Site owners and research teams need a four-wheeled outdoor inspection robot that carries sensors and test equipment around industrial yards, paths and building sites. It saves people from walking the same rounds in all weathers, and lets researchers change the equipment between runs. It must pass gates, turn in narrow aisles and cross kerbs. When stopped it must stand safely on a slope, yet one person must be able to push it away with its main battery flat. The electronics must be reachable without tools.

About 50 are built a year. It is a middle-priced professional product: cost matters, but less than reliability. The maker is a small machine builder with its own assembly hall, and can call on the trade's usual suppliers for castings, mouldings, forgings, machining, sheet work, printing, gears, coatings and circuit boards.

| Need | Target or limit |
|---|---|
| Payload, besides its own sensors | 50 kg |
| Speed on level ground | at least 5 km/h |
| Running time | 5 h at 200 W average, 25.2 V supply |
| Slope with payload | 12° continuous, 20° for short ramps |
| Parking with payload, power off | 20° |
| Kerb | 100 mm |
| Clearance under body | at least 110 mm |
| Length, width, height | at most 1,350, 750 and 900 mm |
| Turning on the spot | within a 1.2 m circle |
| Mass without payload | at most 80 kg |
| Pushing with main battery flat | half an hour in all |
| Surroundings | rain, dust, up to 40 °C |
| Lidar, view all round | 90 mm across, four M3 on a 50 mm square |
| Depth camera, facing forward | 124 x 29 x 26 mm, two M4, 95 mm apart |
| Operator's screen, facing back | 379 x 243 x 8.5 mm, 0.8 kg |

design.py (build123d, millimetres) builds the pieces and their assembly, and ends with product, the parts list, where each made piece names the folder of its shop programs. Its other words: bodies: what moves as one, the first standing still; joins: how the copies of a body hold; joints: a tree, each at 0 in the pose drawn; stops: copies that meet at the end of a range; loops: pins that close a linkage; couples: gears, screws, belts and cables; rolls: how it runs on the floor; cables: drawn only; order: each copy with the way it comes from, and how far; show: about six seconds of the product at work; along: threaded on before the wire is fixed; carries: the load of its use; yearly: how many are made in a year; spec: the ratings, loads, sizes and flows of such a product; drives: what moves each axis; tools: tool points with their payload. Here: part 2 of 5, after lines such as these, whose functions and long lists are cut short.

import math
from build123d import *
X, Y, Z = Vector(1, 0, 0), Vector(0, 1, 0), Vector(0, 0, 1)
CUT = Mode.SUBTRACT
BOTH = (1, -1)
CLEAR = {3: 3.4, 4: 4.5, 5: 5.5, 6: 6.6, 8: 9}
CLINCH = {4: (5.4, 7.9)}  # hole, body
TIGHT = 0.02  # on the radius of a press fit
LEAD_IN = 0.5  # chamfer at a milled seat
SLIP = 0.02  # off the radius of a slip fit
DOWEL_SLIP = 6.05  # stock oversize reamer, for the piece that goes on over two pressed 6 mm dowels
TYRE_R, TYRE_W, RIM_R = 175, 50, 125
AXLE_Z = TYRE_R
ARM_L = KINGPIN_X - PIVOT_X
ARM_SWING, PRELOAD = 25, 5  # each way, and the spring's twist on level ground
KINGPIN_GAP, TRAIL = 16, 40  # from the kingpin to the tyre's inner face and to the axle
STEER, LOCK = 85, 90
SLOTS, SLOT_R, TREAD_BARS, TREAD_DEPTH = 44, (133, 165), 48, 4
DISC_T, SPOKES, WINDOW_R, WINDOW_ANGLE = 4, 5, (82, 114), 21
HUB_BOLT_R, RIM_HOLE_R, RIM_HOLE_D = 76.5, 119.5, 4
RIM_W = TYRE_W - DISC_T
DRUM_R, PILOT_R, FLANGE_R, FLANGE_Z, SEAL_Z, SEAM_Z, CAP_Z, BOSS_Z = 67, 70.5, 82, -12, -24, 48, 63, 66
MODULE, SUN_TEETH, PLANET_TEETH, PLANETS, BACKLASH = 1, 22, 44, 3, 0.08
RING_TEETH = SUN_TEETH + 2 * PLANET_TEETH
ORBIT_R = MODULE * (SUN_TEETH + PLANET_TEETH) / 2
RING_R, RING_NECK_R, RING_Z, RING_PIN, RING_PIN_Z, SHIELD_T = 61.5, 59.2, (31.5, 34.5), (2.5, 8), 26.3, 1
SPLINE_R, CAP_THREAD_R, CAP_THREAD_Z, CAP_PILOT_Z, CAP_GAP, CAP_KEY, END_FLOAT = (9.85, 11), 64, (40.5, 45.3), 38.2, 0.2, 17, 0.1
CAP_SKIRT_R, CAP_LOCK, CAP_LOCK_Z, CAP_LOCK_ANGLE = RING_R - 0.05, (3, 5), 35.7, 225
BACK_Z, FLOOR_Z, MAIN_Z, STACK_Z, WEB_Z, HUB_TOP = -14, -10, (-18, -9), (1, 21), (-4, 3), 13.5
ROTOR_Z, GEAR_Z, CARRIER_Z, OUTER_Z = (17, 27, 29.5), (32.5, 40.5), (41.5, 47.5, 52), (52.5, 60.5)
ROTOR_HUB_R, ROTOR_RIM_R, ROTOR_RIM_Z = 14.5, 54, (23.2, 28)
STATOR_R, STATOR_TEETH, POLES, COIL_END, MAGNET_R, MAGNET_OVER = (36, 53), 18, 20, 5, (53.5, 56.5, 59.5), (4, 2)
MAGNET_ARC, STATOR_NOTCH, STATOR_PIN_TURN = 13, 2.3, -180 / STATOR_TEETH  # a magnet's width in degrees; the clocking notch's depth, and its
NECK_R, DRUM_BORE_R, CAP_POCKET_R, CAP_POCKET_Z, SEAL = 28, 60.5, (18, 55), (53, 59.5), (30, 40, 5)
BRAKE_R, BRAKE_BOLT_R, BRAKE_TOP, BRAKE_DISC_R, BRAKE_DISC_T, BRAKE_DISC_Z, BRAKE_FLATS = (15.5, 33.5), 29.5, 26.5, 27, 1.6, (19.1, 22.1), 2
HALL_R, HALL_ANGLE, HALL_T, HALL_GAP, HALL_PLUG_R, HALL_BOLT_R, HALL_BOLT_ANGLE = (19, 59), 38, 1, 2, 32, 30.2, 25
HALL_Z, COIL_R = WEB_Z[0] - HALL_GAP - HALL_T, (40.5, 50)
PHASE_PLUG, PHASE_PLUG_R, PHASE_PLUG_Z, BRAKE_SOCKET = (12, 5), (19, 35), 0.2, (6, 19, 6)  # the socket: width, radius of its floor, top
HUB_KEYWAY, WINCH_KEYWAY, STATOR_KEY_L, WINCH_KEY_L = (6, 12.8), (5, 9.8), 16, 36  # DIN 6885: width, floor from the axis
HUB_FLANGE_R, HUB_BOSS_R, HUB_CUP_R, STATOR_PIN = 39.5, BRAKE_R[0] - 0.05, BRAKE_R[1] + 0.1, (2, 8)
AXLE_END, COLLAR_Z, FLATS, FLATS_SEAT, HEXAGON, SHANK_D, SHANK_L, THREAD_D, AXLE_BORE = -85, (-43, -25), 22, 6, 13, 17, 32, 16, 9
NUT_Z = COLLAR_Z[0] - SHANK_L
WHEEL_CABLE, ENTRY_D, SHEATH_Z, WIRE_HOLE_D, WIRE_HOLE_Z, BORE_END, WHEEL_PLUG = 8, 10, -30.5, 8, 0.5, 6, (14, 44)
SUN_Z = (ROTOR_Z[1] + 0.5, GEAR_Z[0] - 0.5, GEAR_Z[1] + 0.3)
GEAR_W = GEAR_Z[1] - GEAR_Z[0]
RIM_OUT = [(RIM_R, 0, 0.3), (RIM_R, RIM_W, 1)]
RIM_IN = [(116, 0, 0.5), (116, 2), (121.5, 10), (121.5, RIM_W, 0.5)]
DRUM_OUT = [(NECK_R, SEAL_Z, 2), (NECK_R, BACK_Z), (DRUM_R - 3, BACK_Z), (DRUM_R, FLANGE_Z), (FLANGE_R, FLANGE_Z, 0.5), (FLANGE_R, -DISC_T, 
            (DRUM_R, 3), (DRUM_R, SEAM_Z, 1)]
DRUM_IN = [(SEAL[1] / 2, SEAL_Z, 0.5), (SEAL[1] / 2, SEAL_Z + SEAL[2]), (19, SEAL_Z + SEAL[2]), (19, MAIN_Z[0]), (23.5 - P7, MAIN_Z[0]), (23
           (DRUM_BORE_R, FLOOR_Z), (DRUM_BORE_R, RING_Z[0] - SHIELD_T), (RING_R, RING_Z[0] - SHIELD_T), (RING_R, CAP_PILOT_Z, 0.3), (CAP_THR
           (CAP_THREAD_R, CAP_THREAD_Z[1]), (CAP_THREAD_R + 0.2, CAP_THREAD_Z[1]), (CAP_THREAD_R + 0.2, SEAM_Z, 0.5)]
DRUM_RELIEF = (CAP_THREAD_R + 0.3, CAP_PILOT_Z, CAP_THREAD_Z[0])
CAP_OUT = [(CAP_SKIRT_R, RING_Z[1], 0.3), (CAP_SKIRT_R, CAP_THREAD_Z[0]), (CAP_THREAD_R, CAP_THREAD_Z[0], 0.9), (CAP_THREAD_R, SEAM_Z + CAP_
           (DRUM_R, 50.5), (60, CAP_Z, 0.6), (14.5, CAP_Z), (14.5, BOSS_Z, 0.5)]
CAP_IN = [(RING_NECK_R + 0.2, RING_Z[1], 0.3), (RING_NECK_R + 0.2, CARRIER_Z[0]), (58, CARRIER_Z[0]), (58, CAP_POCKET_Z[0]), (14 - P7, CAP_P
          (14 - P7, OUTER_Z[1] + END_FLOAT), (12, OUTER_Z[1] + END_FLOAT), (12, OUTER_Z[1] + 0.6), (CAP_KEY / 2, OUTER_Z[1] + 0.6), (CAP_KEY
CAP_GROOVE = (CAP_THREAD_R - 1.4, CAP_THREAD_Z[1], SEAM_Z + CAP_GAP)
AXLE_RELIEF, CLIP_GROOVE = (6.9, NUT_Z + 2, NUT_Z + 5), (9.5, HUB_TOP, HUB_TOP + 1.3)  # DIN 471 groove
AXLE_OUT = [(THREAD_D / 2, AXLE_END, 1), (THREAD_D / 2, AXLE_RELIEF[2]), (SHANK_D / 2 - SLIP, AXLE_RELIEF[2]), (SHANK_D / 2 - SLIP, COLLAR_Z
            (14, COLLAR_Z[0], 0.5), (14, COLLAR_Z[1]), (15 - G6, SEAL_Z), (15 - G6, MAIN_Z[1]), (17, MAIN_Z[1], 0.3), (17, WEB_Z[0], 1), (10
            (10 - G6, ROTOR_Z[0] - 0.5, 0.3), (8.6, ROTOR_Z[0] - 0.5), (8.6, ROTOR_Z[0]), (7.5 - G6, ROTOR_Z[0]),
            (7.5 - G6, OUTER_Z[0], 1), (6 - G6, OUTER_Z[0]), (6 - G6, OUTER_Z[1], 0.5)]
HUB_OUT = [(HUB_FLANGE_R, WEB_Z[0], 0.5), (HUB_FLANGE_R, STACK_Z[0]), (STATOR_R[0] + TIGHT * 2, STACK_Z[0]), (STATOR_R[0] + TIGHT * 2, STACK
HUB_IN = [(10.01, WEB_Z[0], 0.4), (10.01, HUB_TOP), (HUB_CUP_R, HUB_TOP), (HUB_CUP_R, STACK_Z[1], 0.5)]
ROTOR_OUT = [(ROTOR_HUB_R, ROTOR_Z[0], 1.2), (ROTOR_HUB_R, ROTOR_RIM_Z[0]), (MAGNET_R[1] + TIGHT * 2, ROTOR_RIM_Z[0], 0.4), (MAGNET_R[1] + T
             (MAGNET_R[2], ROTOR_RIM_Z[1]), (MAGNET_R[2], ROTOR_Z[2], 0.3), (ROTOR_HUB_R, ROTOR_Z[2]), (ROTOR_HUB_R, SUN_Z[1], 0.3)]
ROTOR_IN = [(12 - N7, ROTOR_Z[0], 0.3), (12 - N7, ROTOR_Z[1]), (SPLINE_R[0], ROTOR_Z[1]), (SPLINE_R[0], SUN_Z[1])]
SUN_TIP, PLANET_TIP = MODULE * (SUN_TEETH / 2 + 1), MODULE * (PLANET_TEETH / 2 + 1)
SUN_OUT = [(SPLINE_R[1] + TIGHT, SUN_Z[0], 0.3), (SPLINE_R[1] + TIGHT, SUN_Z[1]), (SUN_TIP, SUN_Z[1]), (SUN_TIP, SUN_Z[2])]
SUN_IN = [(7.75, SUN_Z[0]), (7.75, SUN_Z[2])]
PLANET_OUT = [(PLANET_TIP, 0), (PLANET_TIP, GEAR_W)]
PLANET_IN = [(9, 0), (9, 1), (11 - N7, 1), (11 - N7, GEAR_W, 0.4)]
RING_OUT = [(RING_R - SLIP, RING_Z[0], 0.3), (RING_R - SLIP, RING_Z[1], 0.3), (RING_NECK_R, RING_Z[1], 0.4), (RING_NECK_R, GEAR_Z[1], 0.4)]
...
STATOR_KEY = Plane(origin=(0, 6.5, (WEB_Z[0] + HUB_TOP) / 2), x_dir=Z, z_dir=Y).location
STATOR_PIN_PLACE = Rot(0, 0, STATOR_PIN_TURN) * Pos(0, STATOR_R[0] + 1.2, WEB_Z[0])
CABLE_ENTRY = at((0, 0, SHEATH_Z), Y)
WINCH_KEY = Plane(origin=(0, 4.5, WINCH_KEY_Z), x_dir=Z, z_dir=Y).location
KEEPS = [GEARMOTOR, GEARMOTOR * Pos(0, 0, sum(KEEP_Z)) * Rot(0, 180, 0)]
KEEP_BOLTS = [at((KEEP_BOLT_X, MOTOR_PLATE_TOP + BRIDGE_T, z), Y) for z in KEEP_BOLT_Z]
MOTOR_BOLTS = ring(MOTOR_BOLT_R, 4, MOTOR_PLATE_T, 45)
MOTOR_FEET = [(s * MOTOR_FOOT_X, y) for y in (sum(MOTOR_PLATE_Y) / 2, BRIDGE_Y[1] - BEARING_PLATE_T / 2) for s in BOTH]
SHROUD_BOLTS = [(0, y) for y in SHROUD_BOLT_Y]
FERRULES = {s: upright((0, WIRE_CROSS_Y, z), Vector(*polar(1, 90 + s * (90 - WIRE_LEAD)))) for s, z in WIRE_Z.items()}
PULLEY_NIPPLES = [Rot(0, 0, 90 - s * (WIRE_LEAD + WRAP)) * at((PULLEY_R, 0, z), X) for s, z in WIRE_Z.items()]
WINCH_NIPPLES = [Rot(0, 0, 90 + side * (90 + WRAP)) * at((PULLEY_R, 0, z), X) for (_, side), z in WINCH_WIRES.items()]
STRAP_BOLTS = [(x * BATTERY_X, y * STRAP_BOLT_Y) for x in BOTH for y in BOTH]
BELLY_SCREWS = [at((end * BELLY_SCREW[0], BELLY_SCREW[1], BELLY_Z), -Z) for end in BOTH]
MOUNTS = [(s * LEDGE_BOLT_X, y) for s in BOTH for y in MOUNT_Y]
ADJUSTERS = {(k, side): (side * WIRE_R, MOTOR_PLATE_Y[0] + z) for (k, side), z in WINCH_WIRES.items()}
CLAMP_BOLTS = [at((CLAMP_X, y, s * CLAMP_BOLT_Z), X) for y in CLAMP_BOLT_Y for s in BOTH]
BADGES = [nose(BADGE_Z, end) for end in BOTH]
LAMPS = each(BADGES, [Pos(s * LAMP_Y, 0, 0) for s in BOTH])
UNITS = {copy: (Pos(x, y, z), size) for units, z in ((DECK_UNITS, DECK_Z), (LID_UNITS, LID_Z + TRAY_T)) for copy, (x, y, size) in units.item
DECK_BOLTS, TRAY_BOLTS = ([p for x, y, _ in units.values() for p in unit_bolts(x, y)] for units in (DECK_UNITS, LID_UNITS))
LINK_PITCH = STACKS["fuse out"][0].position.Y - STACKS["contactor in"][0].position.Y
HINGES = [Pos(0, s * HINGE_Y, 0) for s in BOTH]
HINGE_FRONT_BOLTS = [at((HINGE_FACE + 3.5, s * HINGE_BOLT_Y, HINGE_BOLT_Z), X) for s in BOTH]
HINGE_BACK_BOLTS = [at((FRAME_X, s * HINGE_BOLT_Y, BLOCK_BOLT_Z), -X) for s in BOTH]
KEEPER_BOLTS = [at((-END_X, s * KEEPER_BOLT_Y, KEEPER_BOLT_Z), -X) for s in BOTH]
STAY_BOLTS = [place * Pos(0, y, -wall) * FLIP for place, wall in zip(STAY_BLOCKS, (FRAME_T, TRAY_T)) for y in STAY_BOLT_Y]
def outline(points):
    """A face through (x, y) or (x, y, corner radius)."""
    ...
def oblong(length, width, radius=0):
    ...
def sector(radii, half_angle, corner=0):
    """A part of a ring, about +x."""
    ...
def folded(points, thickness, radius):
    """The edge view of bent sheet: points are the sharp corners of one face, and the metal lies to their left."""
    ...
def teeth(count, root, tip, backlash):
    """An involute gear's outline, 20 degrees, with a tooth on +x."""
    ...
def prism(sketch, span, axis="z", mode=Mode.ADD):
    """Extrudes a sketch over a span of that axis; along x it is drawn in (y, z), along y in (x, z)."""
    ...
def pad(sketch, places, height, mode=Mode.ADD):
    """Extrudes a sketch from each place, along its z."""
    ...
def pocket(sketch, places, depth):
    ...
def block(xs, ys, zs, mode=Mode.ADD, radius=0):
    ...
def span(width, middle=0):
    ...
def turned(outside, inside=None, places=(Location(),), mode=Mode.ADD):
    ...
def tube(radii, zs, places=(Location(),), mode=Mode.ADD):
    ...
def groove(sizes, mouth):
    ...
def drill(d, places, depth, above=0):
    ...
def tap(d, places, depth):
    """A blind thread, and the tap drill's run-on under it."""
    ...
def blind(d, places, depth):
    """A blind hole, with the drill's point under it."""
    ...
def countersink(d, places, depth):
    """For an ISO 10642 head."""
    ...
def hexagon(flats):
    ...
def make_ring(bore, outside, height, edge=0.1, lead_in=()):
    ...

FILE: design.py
def make_axle_seal(bore=0):
    with BuildPart() as seal:
        turned([(ENTRY_D / 2 + 0.15, 5, 0.5), (ENTRY_D / 2 + 0.15, 13)], [(bore / 2, 5), (bore / 2, 13)])
    return seal.part


def make_bore_plug():
    with BuildPart() as plug:
        turned([(6.5, -1.5, 0.5), (6.5, 0), (AXLE_BORE / 2 + 0.15, 0), (AXLE_BORE / 2 + 0.15, 10, 0.8)])
    return plug.part


def make_wheel_plug():
    """Both halves, mated; the hub's half has its tail in the axle's grommet."""
    r, length = WHEEL_PLUG[0] / 2, WHEEL_PLUG[1]
    with BuildPart() as plug:
        turned([(WHEEL_CABLE / 2 + 0.05, 5), (WHEEL_CABLE / 2 + 0.05, 13), (5, 13), (5, NECK_R), (r, NECK_R + 2), (r, 15 + length, 2)])
        groove((r - 0.5, *span(1, 15 + length / 2)), r)
    return plug.part


def make_drain_plug():
    with BuildPart() as valve:
        turned([(DRAIN_D / 2 + 0.05, -END_T, 0.5), (DRAIN_D / 2 + 0.05, 0), (2, 0), (0.5, -5)])
    return valve.part


def make_spring_pin(d, length):
    with BuildPart() as pin:
        add(make_ring(0.6 * d, d, length, 0.2))
        block((-d, 0), span(0.4), (0, length), CUT)
    return pin.part


def make_ferrule():
    with BuildPart() as ferrule:
        turned([(NIPPLE_D / 2, -6, 0.5), (NIPPLE_D / 2, -0.5), (FERRULE_D / 2 - 0.1, 0), (FERRULE_D / 2 + SLIP, 0), (FERRULE_D / 2 + SLIP, 14, 0.3)],
               [(WIRE_D / 2 + 0.4, -6, 1), (WIRE_D / 2 + 0.4, 2), (HOUSING_D / 2 + 0.05, 2), (HOUSING_D / 2 + 0.05, 14)])
    return ferrule.part


def make_nipple():
    with BuildPart() as ball:
        Sphere(NIPPLE_D / 2)
    return ball.part


def make_foam_pad(length, width, thickness):
    with BuildPart() as foam:
        block(span(length), span(width), (0, thickness))
    return foam.part


def make_clinch_nut(d):
    shank, body = (size / 2 for size in CLINCH[d])
    with BuildPart() as nut:
        turned([(shank, -0.9), (shank, 0), (body, 0), (body, 2)], [(d / 2, -0.9), (d / 2, 2)])
    return nut.part


def make_slot_nut():
    with BuildPart() as nut:
        prism(outline([(-8, 0), (-8, -2.4), (-6.2, -4.2), (6.2, -4.2), (8, -2.4), (8, 0)]), span(7.8), "y")
        tube((0, 3.9), (0, 1.6))
        drill(5, [Pos(0, 0, 1.6)], 6)
    return nut.part


def make_rubber_mount():
    with BuildPart() as mount:
        turned([(2, -10), (2, 0), (7.5, 0), (7.5, MOUNT_H)])
        drill(4, [Pos(0, 0, MOUNT_H)], 5)
    return mount.part


def make_standoff():
    with BuildPart() as standoff:
        prism(hexagon(5.5), (-BOARD_LIFT, 0))
        tube((0, 1.5), (-BOARD_LIFT - 6, -BOARD_LIFT))
        drill(3, [Pos(0, 0, 0)], 6)
    return standoff.part


def make_shoulder_screw():
    with BuildPart() as screw:
        turned([(3, -9, 0.5), (3, 0), (3.98, 0), (3.98, 11), (6.5, 11), (6.5, 16.5, 0.5)])
        pocket(hexagon(4), [Pos(0, 0, 16.5)], 3)
    return screw.part


# ---- Wheel
def make_tyre():
    inner, outer = SLOT_R
    wave = [(-26, 3), (-18, 3), (-9, -3), (-3, -3), (7, 5), (14, 5), (21, 0), (26, 0)]
    with BuildPart() as tyre:
        section = outline([(RIM_R - 0.5, -DISC_T), (TYRE_R - 3, -DISC_T, 3), (TYRE_R, 9), (TYRE_R, RIM_W - 13), (TYRE_R - 3, RIM_W, 3), (RIM_R - 0.5, RIM_W)])
        revolve(Plane.XZ * section, Axis.Z)
        pocket(outline([(inner, -7.5), (outer, -7.5), (outer, 7.5), (inner, 7.5)]), ring(0, SLOTS // 2, RIM_W), TYRE_W)
        pocket(outline([(inner, -6, 5.5), (outer, -10), (outer, 10), (inner, 6, 5.5)]), ring(0, SLOTS // 2, RIM_W, 360 / SLOTS), TYRE_W)
        channel = outline([(u, v - 4.5) for u, v in wave] + [(u, v + 4.5) for u, v in wave[::-1]])
        pocket(channel, each(ring(TYRE_R + 1, TREAD_BARS, TYRE_W / 2 - DISC_T), [Rot(0, 90, 0)]), TREAD_DEPTH + 1.5)
    return tyre.part


def make_rim():
    with BuildPart() as rim:
        turned(RIM_OUT, RIM_IN)
    return rim.part


def make_wheel_disc():
    with BuildPart() as disc:
        tube((PILOT_R + 0.15, RIM_R), (-DISC_T, 0))
        pocket(sector(WINDOW_R, WINDOW_ANGLE, 7), ring(0, SPOKES, 0, 180 / SPOKES), DISC_T)
        drill(CLEAR[5], ring(HUB_BOLT_R, SPOKES, 0), DISC_T)
        drill(RIM_HOLE_D, ring(RIM_HOLE_R, 2 * SPOKES, 0), DISC_T)
    return disc.part


def make_drum():
    with BuildPart() as drum:
        turned(DRUM_OUT, DRUM_IN)
        groove(DRUM_RELIEF, RING_R)
        drill(CAP_LOCK[0], [CAP_LOCK_PLACE], CAP_LOCK[1] + 1, 1)  # for the screw that locks the cap
        drill(5, ring(HUB_BOLT_R, SPOKES, 0), -FLANGE_Z)
        drill(RING_PIN[0], RING_PINS, 0, SEAM_Z - RING_PIN_Z)
    return drum.part


def make_drum_cap():
    with BuildPart() as cap:
        turned(CAP_OUT, CAP_IN)
        groove(CAP_GROOVE, DRUM_R)
        tube(CAP_POCKET_R, CAP_POCKET_Z, mode=CUT)
        prism(hexagon(CAP_KEY), (OUTER_Z[1], BOSS_Z), mode=CUT)  # socket for a hexagon key, under the plug
    return cap.part


def make_cap_plug():
    with BuildPart() as plug:
        turned([(11, 0), (11, 0.8, 0.4)])
        prism(hexagon(CAP_KEY + 0.1), (-4.5, 0))
    return plug.part


def make_axle():
    with BuildPart() as axle:
        turned(AXLE_OUT)
        groove(AXLE_RELIEF, 9)
        groove(CLIP_GROOVE, 11)
        drill(AXLE_BORE, [at((0, 0, AXLE_END), -Z)], BORE_END - AXLE_END)
        for s in BOTH:
            block(span(30), (s * (FLATS / 2 - SLIP * 2), s * 15), COLLAR_Z, CUT)
        prism(oblong(20, 20) - hexagon(HEXAGON + 2 * TIGHT), (CARRIER_Z[0], OUTER_Z[0]), mode=CUT)
        pad(oblong(STATOR_KEY_L, HUB_KEYWAY[0], HUB_KEYWAY[0] / 2), [STATOR_KEY], 4, CUT)
        drill(ENTRY_D, [CABLE_ENTRY], 0, 15)
        drill(WIRE_HOLE_D, [at((0, 0, WIRE_HOLE_Z), -Y)], 0, 11)
    return axle.part


def make_stator_hub():
    with BuildPart() as hub:
        turned(HUB_OUT, HUB_IN)
        tube((HUB_BOSS_R, HUB_CUP_R), (WEB_Z[1], HUB_TOP), mode=CUT)  # seat of the brake
        block(span(HUB_KEYWAY[0]), (0, HUB_KEYWAY[1]), (WEB_Z[0], HUB_TOP), CUT)
        block(span(PHASE_PLUG[0]), (-HUB_FLANGE_R, 0), (WEB_Z[0], WIRE_HOLE_Z + WIRE_HOLE_D / 2), CUT)  # way for the leads, and seat of their plug
        block(span(HUB_FLANGE_R), (-HUB_FLANGE_R, -STATOR_R[0] - 0.2), (WEB_Z[0], STACK_Z[0]), CUT)  # room for the winding's tails
        drill(STATOR_PIN[0], [STATOR_PIN_PLACE], 0, STACK_Z[0] - WEB_Z[0])
        drill(3, BRAKE_BOLTS + level(HALL_BOLTS, BRAKE_TOP), BRAKE_TOP - WEB_Z[0])
    return hub.part


def make_stator():
    with BuildPart() as stator:
        tube(STATOR_R, STACK_Z)
        slot = outline([(39.5, -3.4), (51, -5.4), (51.6, -1.2), (54, -1.2), (54, 1.2), (51.6, 1.2), (51, 5.4), (39.5, 3.4)])
        pad(slot, ring(0, STATOR_TEETH, STACK_Z[0], 180 / STATOR_TEETH), STACK_Z[1] - STACK_Z[0], CUT)
        prism(Rot(0, 0, STATOR_PIN_TURN) * Pos(0, STATOR_R[0]) * oblong(STATOR_PIN[0] + 0.04, 2 * STATOR_NOTCH), STACK_Z, mode=CUT)  # clocking notch, under a tooth
    return stator.part


def make_winding():
    stack = STACK_Z[1] - STACK_Z[0]
    with BuildPart() as winding:
        pad(oblong(stack + 2 * COIL_END, 13, 4) - oblong(stack, 7.2), each(ring(COIL_R[0], STATOR_TEETH, sum(STACK_Z) / 2), [Rot(0, 90, 0)]), COIL_R[1] - COIL_R[0])
        tube((42, 49), (STACK_Z[0] - COIL_END, STACK_Z[0] - COIL_END + 1.5))  # links between the coils
    return winding.part


def make_magnet_ring():
    with BuildPart() as rotor:
        tube(MAGNET_R[1:], (STACK_Z[0] - MAGNET_OVER[0], ROTOR_RIM_Z[1]))
        pad(sector((MAGNET_R[0], MAGNET_R[1] + 1), MAGNET_ARC / 2), ring(0, POLES, STACK_Z[0] - MAGNET_OVER[0]), STACK_Z[1] - STACK_Z[0] + sum(MAGNET_OVER))
    return rotor.part


def make_hall_board():
    with BuildPart() as board:
        prism(Rot(0, 0, -90) * sector(HALL_R, HALL_ANGLE, 2), (0, HALL_T))
        drill(3.2, level(HALL_BOLTS, HALL_T), HALL_T)
    return board.part


def make_phase_plug():
    """Both halves, mated. The winding's half is bonded in the hub's slot with silicone, so that it cannot shake on its tails."""
    with BuildPart() as plug:
        prism(Pos(0, PHASE_PLUG_Z) * oblong(*PHASE_PLUG, 1), [-r for r in PHASE_PLUG_R], "y")
    return plug.part


def make_brake():
    with BuildPart() as brake:
        tube(BRAKE_R, (WEB_Z[1], BRAKE_TOP))
        for z in BRAKE_DISC_Z:
            groove((BRAKE_DISC_R + 0.4, *span(BRAKE_DISC_T + 0.2, z)), BRAKE_R[0])
        block(span(BRAKE_SOCKET[0]), (-BRAKE_SOCKET[1], 0), (WEB_Z[1], BRAKE_SOCKET[2]), CUT)  # socket of its lead
        countersink(3, BRAKE_BOLTS, BRAKE_TOP - WEB_Z[1])
    return brake.part


def make_brake_disc():
    with BuildSketch() as hole:
        Circle(ROTOR_HUB_R + SLIP)
        add(hexagon(BRAKE_FLATS + 2 * SLIP), mode=Mode.INTERSECT)
    with BuildPart() as disc:
        tube((0, BRAKE_DISC_R), span(BRAKE_DISC_T))
        prism(hole.sketch, span(BRAKE_DISC_T), mode=CUT)
    return disc.part


def sun_spline():
    """Takes the sun's shortened teeth."""
    with BuildSketch() as sketch:
        add(teeth(SUN_TEETH, SPLINE_R[0] + 0.05, SUN_TIP, BACKLASH / 2))
        Circle(SPLINE_R[1], mode=Mode.INTERSECT)
    return sketch.sketch


def make_rotor_disc():
    with BuildPart() as disc:
        turned(ROTOR_OUT, ROTOR_IN)
        prism(sun_spline(), (ROTOR_Z[1], SUN_Z[1]), mode=CUT)
        tube((ROTOR_HUB_R, ROTOR_RIM_R), (ROTOR_RIM_Z[0], ROTOR_Z[1]), mode=CUT)
        prism(oblong(40, 40) - hexagon(BRAKE_FLATS), (ROTOR_Z[0], ROTOR_RIM_Z[0]), mode=CUT)  # drives the brake disc
    return disc.part


def make_grease_shield():
    """Turns with the drum, and keeps the gears' grease from motor and brake."""
    with BuildPart() as shield:
        tube((ROTOR_HUB_R + 0.3, RING_R - 0.1), (0, SHIELD_T))
        drill(RING_PIN[0] + 0.2, RING_PINS, RING_PIN_Z)
    return shield.part


def make_sun_gear():
    with BuildPart() as sun:
        prism(teeth(SUN_TEETH, SUN_TIP - 2.25 * MODULE, SUN_TIP, BACKLASH), SUN_Z[::2])
        turned(SUN_OUT[:2] + [(SUN_TIP + 1, z) for z in SUN_Z[1:]], SUN_IN, mode=Mode.INTERSECT)
    return sun.part


def make_planet_gear():
    with BuildPart() as planet:
        prism(teeth(PLANET_TEETH, PLANET_TIP - 2.25 * MODULE, PLANET_TIP, BACKLASH), (0, GEAR_W))
        turned([(PLANET_TIP + 1, z) for _, z in PLANET_OUT], PLANET_IN, mode=Mode.INTERSECT)
    return planet.part


def ring_gaps():
    return Rot(0, 0, 180 / RING_TEETH) * teeth(RING_TEETH, RING_TIP, MODULE * (RING_TEETH / 2 + 1.25), -BACKLASH)


def make_ring_gear():
    with BuildPart() as gear:
        turned(RING_OUT)
        prism(ring_gaps(), (RING_Z[0], GEAR_Z[1]), mode=CUT)
        drill(RING_PIN[0], RING_PINS, 0, GEAR_Z[1] - RING_PIN_Z)
    return gear.part


def make_planet_pin():
    with BuildPart() as pin:
        turned(PIN_OUT)
    return pin.part


def make_planet_carrier():
    with BuildPart() as carrier:
        prism(outline([(*polar(ORBIT_R + 18, 360 * k / PLANETS), 9) for k in range(PLANETS)]), CARRIER_Z[:2])
        tube((0, 13), CARRIER_Z[1:])
        tube((0, 8.5), (CARRIER_Z[2], OUTER_Z[0]))  # shoulder of the cap's bearing
        prism(hexagon(HEXAGON), (CARRIER_Z[0], OUTER_Z[0]), mode=CUT)
        drill(5, ring(20, PLANETS, CARRIER_Z[1]), CARRIER_Z[1] - CARRIER_Z[0])  # M5, for a puller
        drill(8, ring(ORBIT_R, PLANETS, CARRIER_Z[1]), CARRIER_Z[1] - CARRIER_Z[0])
    return carrier.part


def make_mudguard():
    with BuildPart() as guard:
        prism(Rot(0, 0, 90) * sector((GUARD_R, GUARD_R + GUARD_T), GUARD_ARC / 2), GUARD_Z)
        fillet(guard.edges().sort_by(SortBy.LENGTH)[:4], GUARD_CORNER)
        slots = [Rot(0, 0, s * GUARD_SLOT_ANGLE) * upright((0, GUARD_R - 1, GUARD_SLOT_Z), Y) for s in BOTH]
        pad(oblong(*GUARD_SLOT, GUARD_SLOT[1] / 2), slots, GUARD_T + 2, CUT)
    return guard.part


def web_bolts(foot, x=0):
    return [at((x + s * WEB_BOLT_X, foot[0] + WEB_T, foot[1]), Y) for s in BOTH]


def guard_web(foot, x=0):
    seat, bolts = foot
    prism(folded([(seat + 15, WEB_FACE), (seat, WEB_FACE), (seat, bolts - 11)], WEB_T, 1.3 * WEB_T), span(2 * WEB_FOOT, x), "x")
    fan = outline([(x - WEB_FOOT, seat + 15), (x + WEB_FOOT, seat + 15), (WEB_TOP, GUARD_R + 1), (-WEB_TOP, GUARD_R + 1)])
    prism(fan - Rot(0, 0, 90) * sector((GUARD_R, 2 * GUARD_R), 45), (WEB_FACE - WEB_T, WEB_FACE))
    drill(CLEAR[5], web_bolts(foot, x), WEB_T)


def make_side_web():
    with BuildPart() as web:
        guard_web(SIDE_FOOT)
    return web.part


def make_front_web():
    with BuildPart() as web:
        guard_web(END_FOOT, -TRAIL)
        drill(WEB_HOLE, [Pos(-TRAIL, WEB_CABLE_Y, WEB_FACE)], WEB_T)
    return web.part


def make_rear_web():
    with BuildPart() as web:
        mirror(make_front_web(), Plane.YZ)
    return web.part


def make_axle_bracket():
    back = FRAME_Y - SIDE_Y
    with BuildPart() as bracket:
        block(span(80), span(64), (back, NUT_Z - 1), radius=10)
        block(span(2 * WEB_FOOT + 2), span(2 * SIDE_FOOT[0]), (back, COLLAR_Z[0] + FLATS_SEAT), radius=6)
        block(span(50), span(FLATS), (COLLAR_Z[0], 0), CUT)
        drill(SHANK_D, [Pos(0, 0, 0)], -back)
        drill(36, [Pos(0, 0, NUT_Z)], NUT_Z - back)
        drill(8, level(BRACKET_BOLTS, NUT_Z), NUT_Z - back)
        drill(BRACKET_DOWEL[0], level(BRACKET_DOWELS, NUT_Z), NUT_Z - back)
        tap(5, each([Pos(0, -WEB_T, SIDE_GUARD_Z)], web_bolts(SIDE_FOOT)), 13)
    return bracket.part


# ---- Arms and steering
def core_square(play=0):
    return Rot(0, 0, 45) * oblong(CORE - play, CORE - play, 4)


def make_spring_housing(cord):
    with BuildPart() as housing:
        prism(oblong(SPRING, SPRING, 4), SPRING_Y, "y")
        pocket(oblong(SPRING - 6, SPRING - 6, 3), [upright((0, y, 0), Y * -s) for y, s in zip(SPRING_Y, BOTH)], 3)
        tube((0, cord / 2), (SPRING_Y[0] + 1, SPRING_Y[1] - 1), [at((x * 14.5, 0, z * 14.5), Y) for x in BOTH for z in BOTH])  # rubber cords
        drill(35, [at((0, SPRING_Y[1], 0), Y)], SPRING_Y[1])
    return housing.part


def make_spring_core():
    with BuildPart() as core:
        prism(core_square(), CORE_Y, "y")
        drill(8.4, each([upright((0, CORE_Y[1], 0), Y)], ring(CORE_BOLT_R, 4, 0)), CORE_Y[1])
    return core.part


def stop_arc(half_angle, width, play=0, radius=STOP_R):
    """A curved lug about +x; with play at each side, the slot whose ends it just meets."""
    half_angle -= math.degrees(play / radius)
    with BuildSketch() as sketch:
        SlotArc(CenterArc((0, 0), radius, -half_angle, 2 * half_angle, mode=Mode.PRIVATE), width + 2 * play)
    return sketch.sketch


def make_pivot_clamp():
    with BuildPart() as clamp:
        prism(Pos(sum(CLAMP_Y) / 2, 0) * oblong(CLAMP_Y[1] - CLAMP_Y[0], CLAMP_H, 2), (0.5 - SPRING / 2, CLAMP_X), "x")  # stands clear of the frame, so that it squeezes
        block(span(SPRING), SPRING_Y, span(SPRING), CUT)
        drill(CLEAR[6], CLAMP_BOLTS, CLAMP_X + SPRING)
        drill(11, CLAMP_BOLTS, CLAMP_SINK)
        prism(stop_arc(STOP_ARC, STOP_W), (CLAMP_Y[1], LEG_Y[0] + STOP_SLOT - 1), "y")  # stop lug
        for x, z, *size in CLAMP_MARKS:
            pocket(oblong(*size, 2), [upright((x, CLAMP_Y[0], z), -Y)], CLAMP_MARK_DEPTH)
        tap(4, CHEEK_BOLTS, CHEEK_T + 9.2)
        blind(CHEEK_DOWEL[0], CHEEK_DOWELS, CHEEK_DOWEL[1] + 0.5)
    return clamp.part


def make_pivot_cheek():
    """Closes the clamp's far end, and bears the core beside the leg. A kerb presses the bush on the bridge between bore and notch."""
    side = [(CLAMP_X, CLAMP_H / 2, 2), (CHEEK_BOLT_X[0] - 7, CLAMP_H / 2, 8), (CHEEK_BACK, 14, 20)]
    lug_x, lug_z = polar(STOP_R, STOP_ARC)
    with BuildPart() as cheek:
        prism(outline(side + [(x, -z, r) for x, z, r in side[::-1]]), (CLAMP_Y[1], CLAMP_Y[1] + CHEEK_T), "y")
        notch = stop_arc(STOP_ARC, STOP_W + 0.6) + Pos(lug_x + STOP_W, 0) * oblong(2 * STOP_W, 2 * lug_z + STOP_W + 0.6)
        prism(notch, (CLAMP_Y[1], LEG_Y[0]), "y", CUT)  # passes the stop lug
        drill(CHEEK_BORE, [at((0, CLAMP_Y[1], 0), -Y)], CHEEK_T)
        drill(DOWEL_SLIP, CHEEK_DOWELS, CHEEK_T)
        countersink(4, CHEEK_BOLTS, CHEEK_T)
    return cheek.part


def make_pivot_bush():
    """Turns with the core, in the cheek."""
    with BuildPart() as bush:
        tube((0, (CHEEK_BORE - PIVOT_PLAY) / 2), (0, PIVOT_BUSH_T))
        prism(core_square(2 * TIGHT), (0, PIVOT_BUSH_T), mode=CUT)
    return bush.part


def make_front_leg():
    inside, bend = upright((0, LEG_Y[0], 0), -Y), Pos(ARM_L - GROOVE_R, LEG_MID - GROOVE_R)
    core, bar = inside * Rot(0, 0, PRELOAD), [Pos(ARM_L, -TRAIL)]
    with BuildPart() as leg:
        prism(outline([(0, -LEG_H / 2), (ARM_L + LEG_END, -LEG_H / 2, 6), (ARM_L + LEG_END, LEG_H / 2, 6), (0, LEG_H / 2)]), LEG_Y, "y")
        tube((0, LEG_H / 2), LEG_Y, [at((0, 0, 0), Y)])
        pocket(core_square(2 * TIGHT), [core], CORE_Y[1] - LEG_Y[0])
        prism(stop_arc(STOP_ARC + ARM_SWING, STOP_W, STOP_PLAY), (LEG_Y[0], LEG_Y[0] + STOP_SLOT), "y", CUT)  # the stop lug meets its ends; its sides stay free as the rubber tilts
        pocket(Pos(HOLLOW_X, -2) * oblong(HOLLOW_L, 40, 9), [inside], LEG_HOLLOW)
        block((ARM_L + BAR_TOE - 0.3, ARM_L + BAR_T / 2 + 0.3), (0, BAR_SEAT), span(LEG_H), CUT)
        block((-LEG_H, ARM_L - GROOVE_R), span(GROOVE_W, LEG_MID), (BAR_H / 2, LEG_H), CUT)  # cable way
        prism(bend * Rot(0, 0, 45) * sector(span(GROOVE_W, GROOVE_R), 45), (BAR_H / 2, LEG_H), mode=CUT)
        drill(CLEAR[8], [core * Pos(s * CORE_BOLT_R, 0) for s in BOTH], LEG_H)
        drill(CLEAR[8], each(bar, BAR_BOLTS), 0, LEG_H)
        drill(DOWEL_SLIP, each(bar, BAR_DOWELS), 0, LEG_H)
    return leg.part


def make_rear_leg():
    with BuildPart() as leg:
        mirror(make_front_leg(), Plane.YZ)
    return leg.part

def make_cross_bar():
    """Its foot lies along the leg: four screws at 20 kN keep the joint shut to 900 N m, where a kerb at full speed gives 630."""
    half, instep = BAR_T / 2, BAR_Y[1] - BAR_FOOT_T
    with BuildPart() as bar:
        prism(outline([(half, BAR_Y[0]), (half, BAR_Y[1]), (BAR_TOE, BAR_Y[1]), (BAR_TOE, instep, 3), (-half, instep, BAR_FILLET), (-half, BAR_Y[0])]), span(BAR_H))
        drill(CLEAR[8], [Pos(0, y, BAR_H / 2) for y in LUG_BOLT_Y], BAR_H)
        drill(6, [Pos(0, y, BAR_H / 2) for y in LUG_DOWEL_Y], BAR_H)
        tap(8, BAR_BOLTS[:2], 19)
        drill(8, BAR_BOLTS[2:], BAR_FOOT_T)
        blind(6, BAR_DOWELS, 11)
    return bar.part


def lug():
    side = [(LUG_R, -LUG_R, LUG_R - 0.5), (LUG_R, 7, LUG_R), (LUG_W / 2, BAR_Y[0], 30), (LUG_W / 2, LUG_L, 5)]
    seat, depth = LUG_SEAT
    prism(outline(side + [(-x, y, r) for x, y, r in side[::-1]]), (0, LUG_T))
    turned([(seat / 2 + LEAD_IN, 0), (seat / 2, LEAD_IN), (seat / 2, depth), (18, depth), (18, LUG_T)], mode=CUT)
    drill(6, [at((0, y, 0), -Z) for y in LUG_DOWEL_Y], 10.5)


def make_lower_lug():
    with BuildPart() as part:
        lug()
        drill(CLEAR[8], [Pos(0, y, LUG_T) for y in LUG_BOLT_Y], LUG_T)
        tap(3, level(READER_BOLTS, LUG_T), 10)
    return part.part


def make_upper_lug():
    seats = each([Pos(0, 0, -BAR_H / 2)], FERRULES.values())
    with BuildPart() as part:
        lug()
        drill(8, [Pos(0, y, LUG_T) for y in LUG_BOLT_Y], LUG_T)
        drill(4, level(SHROUD_BOLTS, LUG_T), LUG_T)
        block(span(LUG_W), ANCHOR_Y, (LUG_T, ANCHOR_TOP - BAR_H / 2))  # the Bowden housings bear on this post
        blind(FERRULE_D, each(seats, [Pos(0, 0, LUG_W)]), LUG_W)
        drill(NIPPLE_HOLE, seats, LUG_W)  # passes the wire's ball
        drill(LOCK_PIN[0], [Pos(0, LOCK_PIN_R, LUG_T)], LUG_T)
        drill(4, each([Pos(0, -LOOP_T, -BAR_H / 2)], LOOP_BOLTS), ANCHOR_Y[1] - ANCHOR_Y[0])
    return part.part


def make_loop_bracket():
    """Holds the wheel cable upright over the cross bar, at the foot of its loop."""
    with BuildPart() as bracket:
        prism(folded([(ANCHOR_Y[1], ANCHOR_TOP), (ANCHOR_Y[1], LOOP_Z), (LOOP_Y + LOOP_W / 2, LOOP_Z)], LOOP_T, LOOP_T + 1), span(LOOP_W), "x")
        fillet(bracket.edges().filter_by(Axis.Z).group_by(Axis.Y)[-1], 10)
        drill(LEAD_HOLE, [Pos(0, LOOP_Y, LOOP_Z + LOOP_T)], LOOP_T)
        drill(CLEAR[4], LOOP_BOLTS, LOOP_T)
    return bracket.part


def make_kingpin():
    with BuildPart() as pin:
        turned(KINGPIN_OUT)
        groove(KINGPIN_RELIEF, 10)
        drill(CROSS_PIN[0], [at((0, KINGPIN_D / 2, 0), Y)], KINGPIN_D)
        prism(oblong(30, 30) - hexagon(PULLEY_HEXAGON - HEXAGON_PLAY), (KINGPIN_NECK, KINGPIN_RELIEF[1]), mode=CUT)
    return pin.part


def make_knuckle():
    (face, collar, nut), nose_x, r = KNUCKLE_Y, TRAIL + 17, KNUCKLE_R
    with BuildPart() as part:
        prism(outline([(-r, face, r), (nose_x, face, 3), (nose_x, nut, 3), (16, nut, 10), (9, r, 12), (-r, r, r)]), span(KNUCKLE_H))
        block(span(4 * TRAIL), (face, collar), span(FLATS), CUT)  # takes the axle's flats
        drill(KINGPIN_D, [Pos(0, 0, KNUCKLE_H / 2)], KNUCKLE_H)
        drill(SHANK_D, [at((TRAIL, nut, 0), Y)], SHANK_L)
        drill(CROSS_PIN[0], [at((0, r, 0), Y)], r - collar)
    return part.part


def make_pulley_shroud():
    """Keeps the wires and their balls in the pulley, and fingers out of it."""
    floor = BAR_H / 2 + LUG_T
    with BuildPart() as shroud:
        tube((WIRE_R + 1, SHROUD_R[1]), (0, SHROUD_H))
        block(span(LUG_W), (WIRE_R, SHROUD_L), (0, SHROUD_FOOT), radius=3)
        drill(2 * SHROUD_R[0], [Pos(0, 0, 0)], 0, PULLEY_Z[3] + 0.8 - floor)
        for s, z in WIRE_Z.items():
            pad(oblong(WIRE_D + 2, WIRE_R), [Rot(0, 0, 90 - s * WIRE_LEAD) * Pos(WIRE_R, s * WIRE_R / 2)], z + WIRE_D - floor, CUT)
            window = Rot(0, 0, 90 - s * (WIRE_LEAD - WIRE_EXIT)) * Pos(SHROUD_R[1], 0)
            pad(oblong(SHROUD_WINDOW, SHROUD_WINDOW), [window], z + WIRE_D - floor, CUT)  # blunts the lips of the slanting slot
        drill(CLEAR[4], level(SHROUD_BOLTS, SHROUD_FOOT), SHROUD_FOOT)
    return shroud.part


def make_kingpin_pulley():
    with BuildPart() as pulley:
        turned(PULLEY_OUT, PULLEY_IN)
        for sizes in PULLEY_GROOVES:
            groove(sizes, PULLEY_R)
        prism(hexagon(PULLEY_HEXAGON), PULLEY_Z[::2], mode=CUT)
        slot = stop_arc(LOCK, LOCK_PIN[0], (LOCK_SLOT_W - LOCK_PIN[0]) / 2, LOCK_PIN_R)
        prism(Rot(0, 0, 90) * slot, (PULLEY_Z[1], LOCK_SLOT_TOP), mode=CUT)  # its ends meet the lug's pin at full lock
        blind(NIPPLE_HOLE, PULLEY_NIPPLES, NIPPLE_DEPTH)
        tap(5, [Pos(s * WEB_BOLT_X, -END_FOOT[1] - KINGPIN_GAP, END_FOOT[0]) for s in BOTH], 13)
    return pulley.part


def make_steering_drum():
    with BuildPart() as drum:
        turned(WINCH_OUT, WINCH_IN)
        for sizes in WINCH_GROOVES:
            groove(sizes, PULLEY_R)
        block(span(WINCH_KEYWAY[0]), (0, WINCH_KEYWAY[1]), WINCH_Z[::3], CUT)
        tube(WINCH_HOLLOW_R, (WINCH_Z[0], WINCH_HOLLOW_Z), mode=CUT)
        blind(NIPPLE_HOLE, WINCH_NIPPLES, NIPPLE_DEPTH)
    return drum.part


def make_drum_shroud():
    """One of two halves that hang from the cable bridge and keep the balls in the drum, also when a wire is slack."""
    with BuildPart() as shroud:
        tube(SHROUD_R, KEEP_Z)
        block((-SHROUD_R[1], 0.3), span(2 * SHROUD_R[1]), KEEP_Z, CUT)
        block((0, KEEP_RIB_X[0]), (0, SHROUD_R[1]), KEEP_Z, CUT)
        block(KEEP_RIB_X, (0, MOTOR_PLATE_TOP), KEEP_Z)
        tube((0, SHROUD_R[0]), KEEP_Z, mode=CUT)
        for k in range(2):  # the wires leave by slots that are too narrow for a ball
            block((0, SHROUD_R[1]), (12, MOTOR_PLATE_TOP), span(KEEP_SLOT, WINCH_WIRES[k, -1]), CUT)
        drill(2.3, KEEP_BOLTS, BRIDGE_T + 9)
    return shroud.part


def make_gearmotor():
    with BuildPart() as case:
        turned([(21, -191, 1), (21, -165), (28.5, -165, 2), (28.5, -82), (31, -82, 1),  # brake, motor, gearbox
                (31, 0, 1), (MOTOR_PILOT / 2 - SLIP, 0), (MOTOR_PILOT / 2 - SLIP, 4, 0.5)])
        drill(15.1, [Pos(0, 0, 4)], 24)
        drill(20.1, [Pos(0, 0, -15)], 5)  # locates the output shaft
        drill(5, each([Pos(0, 0, -MOTOR_PLATE_T)], MOTOR_BOLTS), 12)
    return case.part


def make_gearmotor_shaft():
    with BuildPart() as shaft:
        turned([(10, -20), (10, -15), (7.49, -15), (7.49, MOTOR_SHAFT_L, 0.5)])
        pad(oblong(WINCH_KEY_L, WINCH_KEYWAY[0], WINCH_KEYWAY[0] / 2), [WINCH_KEY], 4, CUT)
    return shaft.part


def drive_plate(width, thickness):
    """Stands between the tub's floor and the cable bridge."""
    ends = TUB_FLOOR - MOTOR_Z, MOTOR_PLATE_TOP
    block(span(width), ends, (0, thickness), radius=2)
    tap(5, [at((s * MOTOR_FOOT_X, y, thickness / 2), Y * -way) for y, way in zip(ends, BOTH) for s in BOTH], 10)


def make_motor_plate():
    with BuildPart() as plate:
        drive_plate(MOTOR_PLATE_W, MOTOR_PLATE_T)
        drill(MOTOR_PILOT, [Pos(0, 0, MOTOR_PLATE_T)], MOTOR_PLATE_T)
        drill(CLEAR[5], MOTOR_BOLTS, MOTOR_PLATE_T)
        drill(9.5, MOTOR_BOLTS, 5.5)
    return plate.part


def make_bearing_plate():
    seat, depth = WINCH_SEAT
    with BuildPart() as plate:
        drive_plate(BEARING_PLATE_W, BEARING_PLATE_T)
        turned([(seat / 2 + LEAD_IN, 0), (seat / 2, LEAD_IN), (seat / 2, depth), (16.5, depth), (16.5, BEARING_PLATE_T)], mode=CUT)
    return plate.part


def make_encoder_reader():
    with BuildPart() as reader:
        block(span(-2 * READER_Y[0]), READER_Y, (0, READER_T), radius=14)
        drill(CLEAR[3], level(READER_BOLTS, READER_T), READER_T)
    return reader.part


def make_cable_bridge():
    narrow, wide, wing = MOTOR_PLATE_W / 2 + 1, WIRE_R + ADJUSTER_D, (LEDGE_GAP_Y[0] + 2, LEDGE_GAP_Y[1] - 2)
    side = [(narrow, BRIDGE_Y[0], 3), (narrow, wing[0], 1), (wide, wing[0], 5), (wide, wing[1], 5), (narrow, wing[1], 1), (narrow, BRIDGE_Y[1], 3)]
    with BuildPart() as bridge:
        prism(outline(side + [(-x, y, r) for x, y, r in side[::-1]]), (0, BRIDGE_T))
        drill(CLEAR[5], level(MOTOR_FEET, BRIDGE_T), BRIDGE_T)
        drill(ADJUSTER_D, level(ADJUSTERS.values(), BRIDGE_T), BRIDGE_T)
        drill(CLEAR[3], each([Pos(0, 0, -BRIDGE_Z)], each(KEEPS, KEEP_BOLTS)), BRIDGE_T)
    return bridge.part


def make_adjuster():
    end, seat, top = ADJUSTER_Z
    with BuildPart() as adjuster:
        turned([(ADJUSTER_D / 2, end, 0.8), (ADJUSTER_D / 2, top)])
        prism(hexagon(16), (0, 5))  # its lock nut
        prism(hexagon(12), (top - 8, top))
        drill(WIRE_D + 0.8, [Pos(0, 0, top)], top - end)
        drill(HOUSING_D + 0.2, [Pos(0, 0, top)], top - seat)
    return adjuster.part


# ---- Frame
def panel_bolts(side):
    return [at((x, side * SKIN_Y, PANEL_BOLT_Z), Y * side) for x in PANEL_BOLT_X]


def make_tub():
    with BuildPart() as tub:
        prism(folded([(-FRAME_Y, FRAME_TOP), (-FRAME_Y, BELLY_Z), (FRAME_Y, BELLY_Z), (FRAME_Y, FRAME_TOP)], FRAME_T, FRAME_T), span(2 * FRAME_X), "x")
        drill(CLEAR[8], each(WHEELS[:2], level(BRACKET_BOLTS, FRAME_Y - SIDE_Y)), FRAME_T)
        drill(DOWEL_HOLE, each(WHEELS[:2], level(BRACKET_DOWELS, FRAME_Y - SIDE_Y)), FRAME_T)
        drill(LEAD_HOLE, each(WHEELS[:2], [Pos(0, 0, FRAME_Y - SIDE_Y)]), FRAME_T)  # passes the wheel cable's plug
        drill(4, panel_bolts(1) + panel_bolts(-1), SKIN_T + FRAME_T)
        drill(CLEAR[5], level(MOTOR_FEET, TUB_FLOOR) + STAY_BOLTS[:2], FRAME_T)
        drill(CLEAR[4], level(STRAP_BOLTS, TUB_FLOOR), FRAME_T)
        drill(6, BELLY_SCREWS, FRAME_T)
    return tub.part


def make_end_plate():
    top, post, ear = SHELL_TOP - SKIN_T, FRAME_Y - 20, span(CLAMP_H, AXLE_Z)
    with BuildPart() as plate:
        prism(outline([(-FRAME_Y, BELLY_Z, 2), (FRAME_Y, BELLY_Z, 2), (FRAME_Y, ear[0], 4), (CLAMP_Y[1] - 1, ear[0], 2), (CLAMP_Y[1] - 1, ear[1], 2), (FRAME_Y, ear[1], 1),
                       (FRAME_Y, top, 2), (-FRAME_Y, top, 2)]), span(END_T), "x")
        prism(Pos(0, (FRAME_TOP + END_WINDOW_TOP) / 2) * oblong(2 * post, END_WINDOW_TOP - FRAME_TOP, 10), span(END_T), "x", CUT)
        # The bar over the window carries the hinges in front and the latch's keeper behind
        drill(CLEAR[5], [at((END_T / 2, bolt.position.Y, bolt.position.Z), X) for bolt in each(HINGES, HINGE_BACK_BOLTS) + KEEPER_BOLTS], END_T)
        drill(6, each([Pos(0, 0, AXLE_Z)], CLAMP_BOLTS), SPRING)
        drill(4, [at((END_T / 2, y, z), X) for y, z in SHELL_BOLTS], END_T)
        drill(DRAIN_D, [at((END_T / 2, y, z), X) for y, z in DRAINS], END_T)
        blind(3, [at((END_T / 2, *PLATE_MARK), X)], END_T / 2)
        tap(4, [at((0, -FRAME_Y, z), -Y) for z in SKIRT_BOLT_Z], 9)
    return plate.part


def make_bulkhead():
    wide = FRAME_Y - FRAME_T
    with BuildPart() as wall:
        prism(folded([(BULKHEAD_X, TUB_FLOOR), (BULKHEAD_X, FRAME_TOP), (LEDGE_X, FRAME_TOP)], FRAME_T, FRAME_T), span(2 * wide), "y")
        for s in BOTH:
            prism(outline([(s * wide, TUB_FLOOR), (s * (wide - 8), TUB_FLOOR), (s * wide, TUB_FLOOR + 8)]), (0, BULKHEAD_X), "x", CUT)
            prism(Pos(s * 78, 186) * oblong(120, 56, 15), (0, BULKHEAD_X), "x", CUT)
            drill(4, [Pos(LEDGE_BOLT_X, s * y, FRAME_TOP) for y in MOUNT_Y], FRAME_T)
            block((0, BULKHEAD_X), [s * y for y in LEDGE_GAP_Y], (FRAME_TOP - 3 * FRAME_T, FRAME_TOP), CUT)  # passes the steering drum
    return wall.part


def make_battery():
    with BuildPart() as pack:
        prism(Pos(0, BATTERY[2] / 2) * oblong(*BATTERY[1:], 4), span(BATTERY[0]), "x")
        block((18, 40), (92, 108), (BATTERY[2], BATTERY[2] + 8), radius=2)  # keyed power socket
    return pack.part


def make_battery_strap():
    side, toe = BATTERY[1] / 2 + 0.3, STRAP_BOLT_Y + 10
    with BuildPart() as strap:
        prism(folded([(-toe, 0), (-side, 0), (-side, STRAP_H), (side, STRAP_H), (side, 0), (toe, 0)], STRAP_T, STRAP_T), span(STRAP_W), "x")
        drill(CLINCH[4][0], [Pos(0, s * STRAP_BOLT_Y, STRAP_T) for s in BOTH], STRAP_T)
    return strap.part


def make_deck():
    with BuildPart() as deck:
        corners = [(-DECK_X, DECK_Y[0]), (DECK_NOTCH[0], DECK_Y[0]), DECK_NOTCH, (DECK_X, DECK_NOTCH[1]), (DECK_X, DECK_Y[1]), (-DECK_X, DECK_Y[1])]
        prism(outline([(*corner, 8) for corner in corners]), (-DECK_T, 0))  # notched for the gas strut
        drill(CLEAR[4], level(MOUNTS + DECK_BOLTS, 0), DECK_T)
        drill(CLEAR[3], each([Pos(*BOARD_AT)], level(BOARD_BOLTS, 0)), DECK_T)
    return deck.part


def case(size):
    """A bought unit's case, with two M4 holes in its base."""
    block(span(size[0]), span(size[1]), (0, size[2]), radius=3)
    drill(4, level(unit_bolts(0, 0), 0, -Z), 8)


def sockets(name, size):
    """Keyed sockets in two rows on a unit's top."""
    count = SOCKETS[name]
    rows = (count + 1) // 2
    ys = SOCKET_ROWS.get(name) or [size[1] * ((k + 0.5) / rows - 0.5) for k in range(rows)]
    sides = BOTH if count > 1 else [-1]
    return [Pos(s * (size[0] / 2 - 9), y, size[2]) for y in ys for s in sides][:count]


def studs(seats, crowns):
    """Terminal studs, each on an insulating boss."""
    turned([(STUD_BOSS[0] / 2, -STUD_BOSS[1]), (STUD_BOSS[0] / 2, 0), (STUD_D / 2, 0), (STUD_D / 2, STUD_L, 0.6)], places=seats)
    for k, first in crowns.items():
        tube((CROWN_R, STUD_BOSS[0] / 2), (0, CROWN_H), [seats[k]])
        pocket(oblong(PALM_NECK, PALM_NECK + 0.1), each([seats[k]], ring(CROWN_R, CROWN_SLOTS, CROWN_H, first)), CROWN_H)


def make_unit(name, fins=0):
    size, (x, y) = UNITS[f"{name}-1"][1], MOTOR_SOCKET if name == "Wheel driver" else SOCKET
    with BuildPart() as unit:
        case(size)
        pad(oblong(2 * x + 3, 2 * y + 3, 1), sockets(name, size), 4)
        pocket(outline([(-x, -y), (x, -y), (x, y - 2), (x - 2, y), (-x, y)]), each(sockets(name, size), [Pos(0, 0, 4)]), 4)
        if fins:
            pad(oblong(2, size[1] - 8), [Pos(5 * (k - (fins - 1) / 2), 0, size[2]) for k in range(fins)], 4)
        if name in STUDS:
            seats = level(STUDS[name], size[2] + STUD_BOSS[1])
            studs(seats, CROWNS[name])
            if name == "Fuse box":
                pad(Pos(FUSE_PITCH / 2, 0) * oblong(FUSE_PITCH - CROWN_R, FUSE_W + 0.4), seats[:1], CROWN_H, CUT)  # way for the main fuse
    return unit.part


def make_fuse_box():
    top, (_, fuse_y), (_, earth_y) = FUSE_BOX[2], *STUDS["Fuse box"][1:3]
    with BuildPart() as box:
        add(make_unit("Fuse box"))
        block(span(FUSE_BOX[0] - 6), span(2, (fuse_y + earth_y) / 2), (top, top + STUD_BOSS[1] + STUD_L))  # barrier between plus and minus
        block(span(22), (SOCKET_ROWS["Fuse box"][0] - 4, FUSE_BOX[1] / 2 - 3), (top, top + 7), radius=2)  # cover of the blade fuses
    return box.part


def make_main_fuse():
    with BuildPart() as fuse:
        prism(Pos(FUSE_PITCH / 2, 0) * oblong(FUSE_PITCH + FUSE_W, FUSE_W, 4), (0, FUSE_T))
        block(span(15, FUSE_PITCH / 2), span(FUSE_W), (0, 7), radius=1)
        drill(STUD_D + 0.4, [Pos(x, 0, FUSE_T) for x in (0, FUSE_PITCH)], FUSE_T)
    return fuse.part


def make_bus_link():
    """From the main fuse to the contactor."""
    with BuildPart() as link:
        prism(Pos(LINK_PITCH / 2, 0) * oblong(LINK_PITCH + LINK_W, LINK_W, LINK_W / 2), (0, LINK_T))
        drill(CLEAR[STUD_D], [Pos(x, 0, LINK_T) for x in (0, LINK_PITCH)], LINK_T)
    return link.part


def make_control_board():
    with BuildPart() as board:
        block(span(BOARD[0]), span(BOARD[1]), (0, BOARD[2]), radius=3)
        drill(3.2, level(BOARD_BOLTS, BOARD[2]), BOARD[2])
    return board.part


# ---- Skin
def badge(gap=0):
    long, end, middle = (size / 2 + gap for size in BADGE)
    with BuildSketch() as sketch:
        with BuildLine():
            for s in BOTH:
                ThreePointArc((s * long, s * end), (0, s * middle), (-s * long, s * end))
                Line((-s * long, s * end), (-s * long, -s * end))
        make_face()
        fillet(sketch.vertices(), 6 + gap)
    return sketch.sketch


def shell_body(wall):
    """The nose's outer body, or the room inside it."""
    top, low, slope = SHELL_TOP - wall, SHELL_LOW + wall, math.tan(NOSE_LEAN)
    front, side, back = NOSE_TOP_X + wall * slope - wall / math.cos(NOSE_LEAN), SKIN_Y - wall, JOINT_X - 40
    arch = Pos(END_X + SKIN_T + 1, ARCH_Y, SHELL_LOW) * Rot(0, ARCH_LEAN, 0) * Pos(ARCH_R, 0, 0)
    with BuildPart() as body:
        plan = outline([(back, -side), (front, -side, CORNER_R - wall), (front, side, CORNER_R - wall), (back, side)])
        extrude(Pos(0, 0, top) * plan, amount=(top - low) / math.cos(NOSE_LEAN), dir=Vector(slope, 0, -1).normalized())
        rise = Vector(CHIN[0] - CHIN_FOOT, CHIN[1] - SHELL_LOW).normalized()
        upper, lower = (Vector(*CHIN) + Z.cross(rise) * wall + rise * run for run in (30, -50))
        prism(outline([(upper.X, upper.Y), (lower.X, lower.Y), (upper.X, lower.Y)]), span(400), "y", CUT)  # chin
        block((0, JOINT_X - wall), span(400), (0, LID_TOP), CUT)
        drill(2 * (ARCH_R + wall), [arch], 60, 100)  # room for the tyre
    return body.part


def make_nose_shell():
    outer, room, notch = shell_body(0), shell_body(SKIN_T), (CLAMP_Y[0] - 1, AXLE_Z + CLAMP_H / 2 + 1.5)
    seats = [at((END_X + SKIN_T, y, z), X) for y, z in SHELL_BOLTS]
    with BuildPart() as hollow:
        add(room)
        tube((0, 7.5), (-SKIN_T, 45), seats, CUT)  # screw wells
        for y, z in SHELL_BOLTS:
            block((END_X, 2 * END_X), (y, 2 * y), span(14, z), CUT)
        pocket(badge(4), BADGES[:1], 10)
        for s in BOTH:  # boxes for the hinges, closed by the end plate
            block((END_X, 2 * END_X), span(LEAF_W + 1 + 2 * SKIN_T, s * HINGE_Y), (HINGE_BLOCK_Z[0] - 0.5 - SKIN_T, SHELL_TOP), CUT)
        block((JOINT_X, 2 * END_X), (notch[0] - SKIN_T, SKIN_Y), (BELLY_Z, notch[1] + SKIN_T), CUT)
    with BuildPart() as shell:
        add(outer)
        add(hollow.part, mode=CUT)
        block((JOINT_X, END_X), span(2 * FRAME_Y), (BELLY_Z, FRAME_TOP), CUT)
        block((JOINT_X, END_X), (-SKIN_Y, -FRAME_Y), (BELLY_Z, SHELL_LOW))  # skirt
        block((JOINT_X, 2 * END_X), (notch[0], SKIN_Y), (BELLY_Z, notch[1]), CUT)  # room for the pivot
        drill(CLEAR[4], seats, SKIN_T)
        drill(10, seats, 0, 45)
        drill(CLEAR[4], [at((END_X - END_T / 2, -SKIN_Y, z), -Y) for z in SKIRT_BOLT_Z], SKIN_T)
        pocket(badge(0.6), BADGES[:1], BADGE_T)
        pocket(oblong(*BADGE_POCKET, 6), [BADGES[0] * Pos(0, 0, -BADGE_T - SKIN_T)], 6)
        drill(2.3, each(BADGES[:1], level(BADGE_BOLTS, 0)), 10)
        drill(PANEL_D + 0.3, LAMPS[:2], SKIN_T + 1)
        drill(CLEAR[3], each(HINGES, HINGE_FRONT_BOLTS), SKIN_T + 1)
        drill(6.2, each(HINGES, HINGE_FRONT_BOLTS), 0, SKIN_T)
        for s in BOTH:
            block((END_X, HINGE_FACE), span(HINGE_W + 1, s * HINGE_Y), (HINGE_BLOCK_Z[0] - 0.5, SHELL_TOP), CUT)
            block((HINGE_FACE, HINGE_X), span(HINGE_W + 1, s * HINGE_Y), (HINGE_BLOCK_Z[1] - 0.3, SHELL_TOP), CUT)
            block((LEAF_X[0] - 0.5, LEAF_X[1] + 0.5), span(LEAF_W + 1, s * HINGE_Y), (SHELL_TOP - SKIN_T, SHELL_TOP), CUT)
    return shell.part
